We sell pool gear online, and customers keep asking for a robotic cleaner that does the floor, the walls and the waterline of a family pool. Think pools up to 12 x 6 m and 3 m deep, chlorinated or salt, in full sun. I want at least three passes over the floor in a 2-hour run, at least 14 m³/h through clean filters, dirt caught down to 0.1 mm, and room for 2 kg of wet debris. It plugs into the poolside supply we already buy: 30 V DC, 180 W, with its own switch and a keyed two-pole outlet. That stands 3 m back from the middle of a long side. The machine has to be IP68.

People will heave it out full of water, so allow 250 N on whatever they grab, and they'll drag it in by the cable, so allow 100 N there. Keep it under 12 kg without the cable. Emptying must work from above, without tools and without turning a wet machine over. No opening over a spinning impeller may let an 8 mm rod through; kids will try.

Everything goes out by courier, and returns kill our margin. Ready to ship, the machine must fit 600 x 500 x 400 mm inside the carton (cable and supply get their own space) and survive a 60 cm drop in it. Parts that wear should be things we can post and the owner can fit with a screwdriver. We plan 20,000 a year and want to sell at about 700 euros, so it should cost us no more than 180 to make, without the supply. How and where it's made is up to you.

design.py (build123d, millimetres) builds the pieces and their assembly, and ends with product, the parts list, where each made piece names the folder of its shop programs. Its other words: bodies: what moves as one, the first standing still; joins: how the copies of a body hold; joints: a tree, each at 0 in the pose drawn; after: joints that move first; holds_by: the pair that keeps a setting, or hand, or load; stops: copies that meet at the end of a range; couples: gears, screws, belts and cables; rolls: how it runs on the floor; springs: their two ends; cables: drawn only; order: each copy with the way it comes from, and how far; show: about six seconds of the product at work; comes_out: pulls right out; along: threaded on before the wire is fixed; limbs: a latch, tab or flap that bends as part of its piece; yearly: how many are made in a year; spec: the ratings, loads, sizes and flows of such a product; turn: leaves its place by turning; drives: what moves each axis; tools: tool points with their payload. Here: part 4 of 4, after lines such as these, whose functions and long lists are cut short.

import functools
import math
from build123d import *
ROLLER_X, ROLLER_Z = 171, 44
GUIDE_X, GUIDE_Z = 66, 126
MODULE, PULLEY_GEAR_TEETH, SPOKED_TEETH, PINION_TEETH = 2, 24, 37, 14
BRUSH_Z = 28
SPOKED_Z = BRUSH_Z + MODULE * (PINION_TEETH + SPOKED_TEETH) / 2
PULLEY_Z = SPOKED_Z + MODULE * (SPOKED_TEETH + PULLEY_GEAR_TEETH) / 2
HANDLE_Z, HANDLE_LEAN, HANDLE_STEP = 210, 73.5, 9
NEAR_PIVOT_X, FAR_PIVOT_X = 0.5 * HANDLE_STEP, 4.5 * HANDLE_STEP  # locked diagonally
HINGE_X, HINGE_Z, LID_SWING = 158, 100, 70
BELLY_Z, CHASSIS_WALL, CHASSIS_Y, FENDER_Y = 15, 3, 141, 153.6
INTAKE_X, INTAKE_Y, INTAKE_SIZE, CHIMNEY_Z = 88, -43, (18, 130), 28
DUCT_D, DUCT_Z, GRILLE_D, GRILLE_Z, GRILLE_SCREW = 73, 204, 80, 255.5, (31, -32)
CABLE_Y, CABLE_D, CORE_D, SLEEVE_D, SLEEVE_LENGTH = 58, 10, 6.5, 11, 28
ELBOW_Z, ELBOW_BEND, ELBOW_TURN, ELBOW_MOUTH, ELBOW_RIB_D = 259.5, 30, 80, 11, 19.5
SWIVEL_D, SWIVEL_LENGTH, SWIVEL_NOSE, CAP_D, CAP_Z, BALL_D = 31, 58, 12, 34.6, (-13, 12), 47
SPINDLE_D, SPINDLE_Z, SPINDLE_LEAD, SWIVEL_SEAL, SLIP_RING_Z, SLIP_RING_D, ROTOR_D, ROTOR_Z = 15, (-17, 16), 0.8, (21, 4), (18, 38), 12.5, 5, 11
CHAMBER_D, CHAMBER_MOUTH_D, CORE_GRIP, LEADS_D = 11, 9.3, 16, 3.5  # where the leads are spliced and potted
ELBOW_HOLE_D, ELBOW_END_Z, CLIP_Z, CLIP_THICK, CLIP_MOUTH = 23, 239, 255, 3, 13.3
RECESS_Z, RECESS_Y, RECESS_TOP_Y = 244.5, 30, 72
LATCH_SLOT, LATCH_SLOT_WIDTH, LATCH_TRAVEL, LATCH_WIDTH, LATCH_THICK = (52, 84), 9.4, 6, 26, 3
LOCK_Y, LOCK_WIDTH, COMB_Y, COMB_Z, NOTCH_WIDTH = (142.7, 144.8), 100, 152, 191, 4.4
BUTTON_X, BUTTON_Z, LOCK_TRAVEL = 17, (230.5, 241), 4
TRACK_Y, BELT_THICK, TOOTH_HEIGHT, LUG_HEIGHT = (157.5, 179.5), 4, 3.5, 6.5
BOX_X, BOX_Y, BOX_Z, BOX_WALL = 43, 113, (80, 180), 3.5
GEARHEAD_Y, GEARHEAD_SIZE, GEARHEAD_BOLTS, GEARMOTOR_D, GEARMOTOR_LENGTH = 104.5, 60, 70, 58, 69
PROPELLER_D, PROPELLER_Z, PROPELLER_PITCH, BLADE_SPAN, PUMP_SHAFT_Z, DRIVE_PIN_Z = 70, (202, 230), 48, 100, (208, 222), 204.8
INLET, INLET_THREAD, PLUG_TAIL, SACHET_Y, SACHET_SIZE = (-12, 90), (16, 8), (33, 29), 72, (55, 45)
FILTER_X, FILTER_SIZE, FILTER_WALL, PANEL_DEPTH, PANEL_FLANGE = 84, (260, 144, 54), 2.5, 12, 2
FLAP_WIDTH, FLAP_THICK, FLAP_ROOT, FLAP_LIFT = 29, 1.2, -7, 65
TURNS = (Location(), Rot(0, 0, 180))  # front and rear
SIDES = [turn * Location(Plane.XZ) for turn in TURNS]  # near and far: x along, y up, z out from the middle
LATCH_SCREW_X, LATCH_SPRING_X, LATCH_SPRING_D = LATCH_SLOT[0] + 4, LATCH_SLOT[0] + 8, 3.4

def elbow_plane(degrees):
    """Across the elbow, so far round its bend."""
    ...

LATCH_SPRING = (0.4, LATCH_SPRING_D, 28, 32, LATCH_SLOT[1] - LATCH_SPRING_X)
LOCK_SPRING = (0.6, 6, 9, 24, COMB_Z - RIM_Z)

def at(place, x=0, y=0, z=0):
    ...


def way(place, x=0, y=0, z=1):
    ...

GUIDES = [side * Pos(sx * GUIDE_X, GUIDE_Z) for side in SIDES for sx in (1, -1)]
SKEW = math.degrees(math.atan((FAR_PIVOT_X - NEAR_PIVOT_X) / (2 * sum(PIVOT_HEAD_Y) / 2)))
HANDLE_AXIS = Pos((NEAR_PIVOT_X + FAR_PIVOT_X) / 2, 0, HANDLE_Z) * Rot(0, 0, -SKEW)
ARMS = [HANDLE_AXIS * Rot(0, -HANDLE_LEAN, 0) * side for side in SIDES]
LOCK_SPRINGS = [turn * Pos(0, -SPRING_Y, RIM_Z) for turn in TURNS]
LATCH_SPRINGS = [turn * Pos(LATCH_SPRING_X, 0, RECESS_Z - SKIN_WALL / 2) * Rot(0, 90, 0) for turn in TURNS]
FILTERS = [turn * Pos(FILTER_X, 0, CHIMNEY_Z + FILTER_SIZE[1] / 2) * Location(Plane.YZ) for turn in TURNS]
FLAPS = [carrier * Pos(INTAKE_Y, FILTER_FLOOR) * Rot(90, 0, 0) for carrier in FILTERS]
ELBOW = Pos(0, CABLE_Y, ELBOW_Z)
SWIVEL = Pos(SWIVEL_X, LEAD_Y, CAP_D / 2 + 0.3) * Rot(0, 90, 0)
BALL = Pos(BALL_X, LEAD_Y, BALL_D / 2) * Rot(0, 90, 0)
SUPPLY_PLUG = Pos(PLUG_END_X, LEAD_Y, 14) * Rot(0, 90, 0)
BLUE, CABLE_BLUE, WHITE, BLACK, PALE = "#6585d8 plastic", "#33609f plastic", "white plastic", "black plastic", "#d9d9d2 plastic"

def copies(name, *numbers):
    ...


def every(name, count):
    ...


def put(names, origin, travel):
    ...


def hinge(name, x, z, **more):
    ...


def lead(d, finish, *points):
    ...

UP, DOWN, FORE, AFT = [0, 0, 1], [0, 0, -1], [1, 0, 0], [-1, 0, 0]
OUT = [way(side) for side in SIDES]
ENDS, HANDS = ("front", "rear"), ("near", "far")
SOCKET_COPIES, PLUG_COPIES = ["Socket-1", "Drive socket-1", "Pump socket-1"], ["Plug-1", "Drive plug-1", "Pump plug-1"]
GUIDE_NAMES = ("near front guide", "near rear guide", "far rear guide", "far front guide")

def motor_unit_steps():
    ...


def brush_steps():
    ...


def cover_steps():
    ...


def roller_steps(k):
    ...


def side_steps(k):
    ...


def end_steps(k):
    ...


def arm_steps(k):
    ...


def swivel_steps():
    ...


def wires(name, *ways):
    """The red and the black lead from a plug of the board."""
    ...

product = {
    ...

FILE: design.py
    "bodies": {
        "frame": ["Chassis-1"],
        "drive": ["Gearmotor output-1", "Output shaft-1", "Cross pin-1", "Bearing inner ring-1", "Hex pin-1", "Pulley-1"],
        "idler pulley": ["Pulley-2"],
        **{f"{end} roller": [f"Roller tube-{k + 1}", f"Brush mat-{k + 1}", *(copy for name in ("Climbing ring", "Roller hub", "Track wheel") for copy in copies(name, 2 * k + 1, 2 * k + 2))]
           for k, end in enumerate(ENDS)},
        **{name: [f"Guide wheel-{k + 1}"] for k, name in enumerate(GUIDE_NAMES)},
        "spoked gear": ["Spoked gear-1"],
        "middle brush": ["Brush tube-1", *every("Brush sleeve", 2), "Brush pinion-1", "Brush journal-1", *every("Brush pin", 2)],
        "propeller": ["Pump rotor-1", "Cross pin-2", "Propeller-1", "Propeller screw-1"],
        "pivots": [copy for name in ("Pivot", "Pivot washer", "Pivot screw") for copy in every(name, 2)],
        "handle": ["Handle bar-1", *every("Bar screw", 4), *(copy for name in ("Float housing", "Arm cover", "Float shell", "Float core", "Float cap", "Arm screw") for copy in every(name, 2))],
        **{f"{hand} handle lock": [f"Handle lock-{k + 1}"] for k, hand in enumerate(HANDS)},
        **{f"{end} lid": [f"Lid-{k + 1}"] for k, end in enumerate(ENDS)},
        **{f"{end} latch": [f"{name}-{k + 1}" for name in ("Lid latch", "Latch keeper", "Latch screw")] for k, end in enumerate(ENDS)},
        **{f"{end} filter": [f"Filter carrier-{k + 1}", f"Intake flap-{k + 1}", *copies("Panel frame", 2 * k + 1, 2 * k + 2), *copies("Filter media", 2 * k + 1, 2 * k + 2)] for k, end in enumerate(ENDS)},
        "swivel": ["Swivel spindle-1", "Bearing inner ring-2", "Spindle potting-1", "Slip ring rotor-1"],
    },
    "joins": [
        *([name, "Motor box-1", "press"] for name in ("Bearing outer ring-1", "Drive seal-1", "Pump seal-1", "Propeller guard-1")),
        ["Cross pin-1", "Output shaft-1", "press"], ["Cross pin-2", "Pump rotor-1", "press"],
        ["Bearing inner ring-1", "Output shaft-1", "press"],  # a push fit, so that the gearmotor comes out by hand
        ["Trim float-1", "Chassis-1", "press"],
        ["Desiccant-1", "Box cover-1", "press"], ["Cable elbow-1", "Top cover-1", "press"], ["Cable clip-1", "Cable elbow-1", "snap"], ["Cable clamp-1", "Cable elbow-1", "clamp"],
        *([name, "Board-1", "solder"] for name in SOCKET_COPIES),
        *([*pair, "press"] for pair in zip(PLUG_COPIES, SOCKET_COPIES)),  # sprung contacts and a latch
        ["Brush pin-1", "Brush pinion-1", "press"], ["Brush pin-2", "Brush journal-1", "press"], *([name, "Brush tube-1", "press"] for name in every("Brush sleeve", 2)),
        *(join for n in (1, 2) for join in (
            [f"Brush mat-{n}", f"Roller tube-{n}", "press"], [f"Drain valve-{n}", "Chassis-1", "snap"], [f"Intake flap-{n}", f"Filter carrier-{n}", "snap"],
            [f"Right corner fin-{n}", f"Side plate-{n}", "snap"], [f"Left corner fin-{n}", f"Side plate-{n}", "snap"], [f"Float cap-{n}", f"Float shell-{n}", "weld"])),
        *(join for n in (1, 2, 3, 4) for join in (
            [f"Climbing ring-{n}", f"Brush mat-{(n + 1) // 2}", "press"],
            [f"Hinge pin-{n}", "Chassis-1", "press"],
            [f"Panel frame-{n}", f"Filter carrier-{(n + 1) // 2}", "snap"], [f"Filter media-{n}", f"Panel frame-{n}", "glue"])),
        *([name, "Swivel barrel-1", "glue"] for name in ("Swivel cap-1", "Slip ring-1", "Barrel potting-1")),
        *([name, "Spindle potting-1", "glue"] for name in ("Swivel spindle-1", "Slip ring rotor-1")),
        ["Bearing inner ring-2", "Swivel spindle-1", "press"], ["Bearing outer ring-2", "Swivel cap-1", "press"], ["Swivel seal-1", "Swivel cap-1", "press"],
    ],

    "joints": [
        hinge("drive", 0, PULLEY_Z), hinge("idler pulley", 0, PULLEY_Z), hinge("front roller", ROLLER_X, ROLLER_Z), hinge("rear roller", -ROLLER_X, ROLLER_Z),
        *(hinge(name, at(place)[0], GUIDE_Z) | {"at": at(place, z=sum(TRACK_Y) / 2)} for name, place in zip(GUIDE_NAMES, GUIDES)),
        hinge("spoked gear", 0, SPOKED_Z), hinge("middle brush", 0, BRUSH_Z),
        hinge("propeller", 0, PUMP_SHAFT_Z[0], axis=UP),  # one way only: anticlockwise from above
        # With both locks pressed the pivots slide in their slots, together or into the other diagonal
        {"name": "handle setting", "type": "turn-slide", "on": "frame", "moves": "pivots", "at": at(HANDLE_AXIS), "axis": FORE, "about": UP,
         "range": {"slide": [-NEAR_PIVOT_X - FAR_PIVOT_X, 0], "turn": [0, 2 * SKEW]}, "after": {f"{hand} handle lock": LOCK_TRAVEL for hand in HANDS}, "holds_by": ["Pivot-1", "Handle lock-1"]},
        hinge("handle", at(HANDLE_AXIS)[0], HANDLE_Z, on="pivots", axis=way(HANDLE_AXIS, 0, 1, 0), range=[0, 2 * HANDLE_LEAN], holds_by="hand"),
        hinge("swivel", 0, 0, at=at(SWIVEL), axis=FORE),
        *({"name": f"{hand} handle lock", "type": "slide", "on": "frame", "moves": f"{hand} handle lock", "at": at(side, 0, HANDLE_Z, LOCK_Y[0]), "axis": DOWN, "range": [0, LOCK_TRAVEL]}
          for hand, side in zip(HANDS, SIDES)),
        *(joint for end, turn, clear in zip(ENDS, TURNS, ({}, {"handle": 2 * HANDLE_LEAN})) for joint in (
            hinge(f"{end} lid", at(turn, HINGE_X)[0], HINGE_Z, axis=way(turn, 0, 1, 0), range=[0, LID_SWING], after={**clear, f"{end} latch": LATCH_TRAVEL}, holds_by="hand"),
            {"name": f"{end} latch", "type": "slide", "on": f"{end} lid", "moves": f"{end} latch", "at": at(turn, LATCH_SCREW_X, 0, RECESS_Z), "axis": way(turn, 1, 0, 0), "range": [0, LATCH_TRAVEL]},
            {"name": f"{end} filter", "type": "slide", "on": "frame", "moves": f"{end} filter", "at": at(turn, FILTER_X, 0, CHIMNEY_Z), "axis": UP, "range": [0, 250], "comes_out": True, "holds_by": "hand",
             "after": {**clear, f"{end} lid": LID_SWING}})),
    ],
    "stops": [
        *({"joint": "handle", "at": angle, "between": ["Float housing-1", "Pivot-1"]} for angle in (0, 2 * HANDLE_LEAN)),
        *({"joint": f"{end} lid", "at": LID_SWING, "between": [f"Lid-{k + 1}", "Chassis-1"]} for k, end in enumerate(ENDS)),
    ],
    "couples": [
        {"follows": "front roller", "drive": "drive", "between": ["Track wheel-1", "Pulley-1"], "belt": "Track-1"},
        {"follows": "rear roller", "drive": "drive", "between": ["Track wheel-4", "Pulley-1"], "belt": "Track-1"},
        {"follows": "idler pulley", "drive": "front roller", "between": ["Pulley-2", "Track wheel-2"], "belt": "Track-2"},
        # The guide wheels run on the back of the track, which is not crossed
        *({"follows": name, "drive": name.split()[1] + " roller", "between": [f"Guide wheel-{k + 1}", f"Track wheel-{wheel}"], "belt": f"Track-{k // 2 + 1}", "crossed": True}
          for k, (name, wheel) in enumerate(zip(GUIDE_NAMES, (1, 4, 3, 2)))),
        {"follows": "spoked gear", "drive": "drive", "ratio": -PULLEY_GEAR_TEETH / SPOKED_TEETH, "between": ["Spoked gear-1", "Pulley-1"]},
        {"follows": "middle brush", "drive": "spoked gear", "ratio": -SPOKED_TEETH / PINION_TEETH, "between": ["Brush pinion-1", "Spoked gear-1"]},
    ],
    "drives": [
        {"joint": "drive", "by": ["Gearmotor-1", "Gearmotor output-1"], "rated": 3, "peak": 3, "speed": 360},
        {"joint": "propeller", "by": ["Pump motor-1", "Pump rotor-1"], "rated": 0.3, "peak": 0.6, "speed": 16800},
    ],
    "tools": [{"on": f"Filter carrier-{k + 1}", "at": at(place), "payload_kg": 1} for k, place in enumerate(FILTERS)],
    "rolls": {"along": FORE, "wheels": [["front roller", *copies("Climbing ring", 1, 2)], ["rear roller", *copies("Climbing ring", 3, 4)]], "driven_by": "front roller"},
    "limbs": [{"name": f"{end} flap", "of": f"Intake flap-{k + 1}", "box": [[-INTAKE_SIZE[1], FLAP_ROOT, -2], [INTAKE_SIZE[1], FLAP_WIDTH, 0.5]],
               "at": at(place, 0, FLAP_ROOT, -FLAP_THICK), "axis": way(place, -1, 0, 0), "range": [0, FLAP_LIFT]} for k, (end, place) in enumerate(zip(ENDS, FLAPS))],
    "springs": [
        *({"copy": f"Latch spring-{k + 1}", "from": [f"{end} latch", at(place)], "to": [f"{end} lid", at(place, z=LATCH_SPRING[4])]} for k, (end, place) in enumerate(zip(ENDS, LATCH_SPRINGS))),
        *({"copy": f"Lock spring-{k + 1}", "from": ["frame", at(place)], "to": [f"{hand} handle lock", at(place, z=LOCK_SPRING[4])]} for k, (hand, place) in enumerate(zip(HANDS, LOCK_SPRINGS))),
    ],
    # Rails: 30 V DC, 6 A from the poolside supply, which has the only switch: supply plug, floating cable, slip ring, cable plug, inlet, 2-pole socket J1, 7 A fuse.
    #        3.3 V, 0.1 A from the board's step-down converter, for the controller, the gyroscope and the shunt's amplifier.
    # Gearmotor, 24 V, 1.5 A: H-bridge at 80% duty with a current limit of 1.5 A, 4-pole socket J2, two leads.
    # Pump motor, 24 V, 4.7 A: low-side transistor at 80% duty with flyback diode, shunt and amplifier, 3-pole socket J3, two leads.
    # Gyroscope with tilt sensing, and a thermistor: on the board. No brakes, no encoders.
    "cables": [
        lead(CABLE_D, CABLE_BLUE, (at(ELBOW, z=ELBOW_END_Z - ELBOW_Z), UP), *((at(ELBOW * elbow_plane(a)), way(elbow_plane(a))) for a in (0, ELBOW_TURN / 2, ELBOW_TURN)),
             (at(ELBOW * elbow_plane(ELBOW_TURN), z=ELBOW_MOUTH), way(elbow_plane(ELBOW_TURN))), ([-75, 54, 279], [-1, -0.1, -0.45]), ([-121, 48, 253], [-1, -0.1, -0.75]),
             ([-245, 62, 80], [-0.6, 0.2, -1]), ([-360, 90, 6], AFT), ([-430, 88, 6], [-1, -0.2, 0]), ([-520, 68, 7], AFT), ([-660, 105, 5], [-1, 0.3, 0]), ([-740, 165, 5], [0, 1, 0]),
             ([-680, 185, 5], [1, -0.5, 0]), ([-520, 105, 5], FORE), ([-390, 185, 5], [1, 1, 0]), (at(SWIVEL, z=-60 - SLEEVE_LENGTH), FORE)),
        lead(SLEEVE_D, "black rubber", (at(SWIVEL, z=-60 - SLEEVE_LENGTH), FORE), (at(SWIVEL, z=-60), FORE)),  # shrink sleeves close the ends of the floating jacket
        lead(CORE_D, "black rubber", (at(SWIVEL, z=-60), FORE), (at(SWIVEL, z=SPINDLE_Z[0] + CORE_GRIP), FORE)),
        lead(LEADS_D, "black rubber", (at(SWIVEL, z=SPINDLE_Z[0] + CORE_GRIP), FORE), (at(SWIVEL, z=ROTOR_Z), FORE)),
        lead(LEADS_D, "black rubber", (at(SWIVEL, z=SLIP_RING_Z[1]), FORE), (at(SWIVEL, z=SWIVEL_LENGTH + SWIVEL_NOSE - CORE_GRIP), FORE)),
        lead(CORE_D, "black rubber", (at(SWIVEL, z=SWIVEL_LENGTH + SWIVEL_NOSE - CORE_GRIP), FORE), (at(BALL, z=-BALL_D / 2 - SLEEVE_LENGTH / 2), FORE)),
        lead(SLEEVE_D, "black rubber", (at(BALL, z=-BALL_D / 2 - SLEEVE_LENGTH / 2), FORE), (at(BALL, z=-BALL_D / 2), FORE)),
        lead(CABLE_D, CABLE_BLUE, (at(BALL, z=-BALL_D / 2), FORE), (at(BALL, z=BALL_D / 2), FORE), (at(SUPPLY_PLUG), FORE)),
        lead(CORE_D, "black rubber", ([0, CABLE_Y, ELBOW_END_Z], DOWN), ([21, 52, 218], [1, 0, -0.2]), ([43, 70, 212], [0, 1, -0.1]), ([INLET[0] + PLUG_TAIL[0], INLET[1], BOX_Z[1] + PLUG_TAIL[1]], AFT)),
        *wires("supply", *([([x + 6, 36, 129], [0.3, -1, 0]), ([x + 10, 28, 148], UP), ([x, 48, 164], [-0.5, 1, 0]), ([INLET[0] + x - 19.5, INLET[1], BOX_Z[1] - INLET_THREAD[1]], UP)] for x in (18, 21))),
        *wires("drive", *([([sx * 20, 38, 116], [sx, -0.7, 0]), ([sx * 36.5, 0, 116], [0, -1, 0]), ([sx * 23, GEARMOTOR_LENGTH - GEARHEAD_Y, PULLEY_Z - 8], [0, -1, 0])] for sx in (-1, 1))),
        *wires("pump", [([-30, 28, 104], [-0.3, -1, -0.6]), ([-35.5, 5.5, 92], [0, -1, 0])], [([0, 44, 104], FORE), ([28, 28, 96], [0.6, -1, 0]), ([35.5, 5.5, 92], [0, -1, 0])]),
    ],
    "order": [
        {"put": ["Chassis-1"]}, put(every("Drain valve", 2), DOWN, 10),
        {"group": "middle brush", "steps": brush_steps()}, put("@middle brush", DOWN, 60), put(every("Bearing screw", 4), DOWN, 50),
        {"group": "motor unit", "steps": motor_unit_steps()}, put("@motor unit", UP, 130), put(every("Mount screw", 4), UP, 160),
        put("Propeller guard-1", UP, 50), put("Propeller-1", UP, 30), put("Propeller screw-1", UP, 20),
        {"group": "top cover", "steps": cover_steps()}, put("@top cover", UP, 160),
        *(put(copies("Cover screw", 2 * k + 1, 2 * k + 2), OUT[k], 50) for k in (0, 1)), put("Grille-1", UP, 15), put(every("Grille screw", 2), UP, 25),
        # The plug is on its cable: it is threaded through the elbow's hole, and screwed on through the open lid
        {"put": ["Cable plug-1"], "path": [[0, 0, 14], [85, 0, 0], [0, 0, 100]]},
        {"group": "elbow", "steps": [{"put": ["Cable elbow-1"]}, put("Cable clamp-1", DOWN, 15)]}, put("@elbow", UP, 25),
        {"put": ["Cable clip-1"], "path": [[23, 0, 0], [0, 0, -24], [50, 0, 0], [0, 0, 60]]},
        *(step for k in (0, 1) for step in end_steps(k)),
        put("Spoked gear-1", OUT[0], 60), put("Gear washer-1", OUT[0], 30), put("Gear screw-1", OUT[0], 50), put("Hex pin-1", OUT[0], 90),
        *(step for k, end in enumerate(ENDS) for step in ({"group": f"{end} roller", "steps": roller_steps(k)}, put(f"@{end} roller", way(TURNS[k], 1, 0, -1), 90))),
        *(step for k in (0, 1) for step in side_steps(k)),
        put("Float housing-1", way(ARMS[0]), 40), put("Handle bar-1", way(ARMS[1]), 20), put("Float housing-2", way(ARMS[1]), 40),
        *(step for k in (0, 1) for step in arm_steps(k)),
        {"group": "swivel", "steps": swivel_steps()},
        put("@swivel", UP, 40), put("Cable float-1", UP, 50), put("Supply plug-1", UP, 30),
    ],
    "show": [
        {"move": {"drive": 450, "propeller": 3600, "handle": HANDLE_LEAN, "swivel": 180}, "seconds": 2, "steady": True},
        {"move": {"drive": 0, "propeller": 7200, "handle": 0, "swivel": 0}, "seconds": 2, "steady": True},
        {"move": {"front latch": LATCH_TRAVEL}, "seconds": 0.3}, {"move": {"front lid": LID_SWING}, "seconds": 0.9}, {"move": {"front filter": 150}, "seconds": 0.9},
    ],
    "spec": {
        "size": [None, None, 342],
        "grams": 10500,
        "volts": 30, "watts": 180, "ip": 68,
        "flows": [{"of": "water", "bar": 0.05, "in": at(turn, INTAKE_X, INTAKE_Y, BELLY_Z + 3), "out": [DUCT_D / 4, 0, GRILLE_Z - 5], "open": {f"{end} flap": FLAP_LIFT}} for end, turn in zip(ENDS, TURNS)],
        "loads": [
            {"on": "Handle bar-1", "newtons": 250, "way": UP},  # lifted out, full of water
            {"on": "Cable elbow-1", "newtons": 100, "way": UP},  # drawn in by the cable
            {"in": "Motor box-1", "bar": 0.35},  # tested with air
            {"joint": "drive", "newton_metres": 6},  # twice the board's limit, for a sudden stop
        ],
    },
}
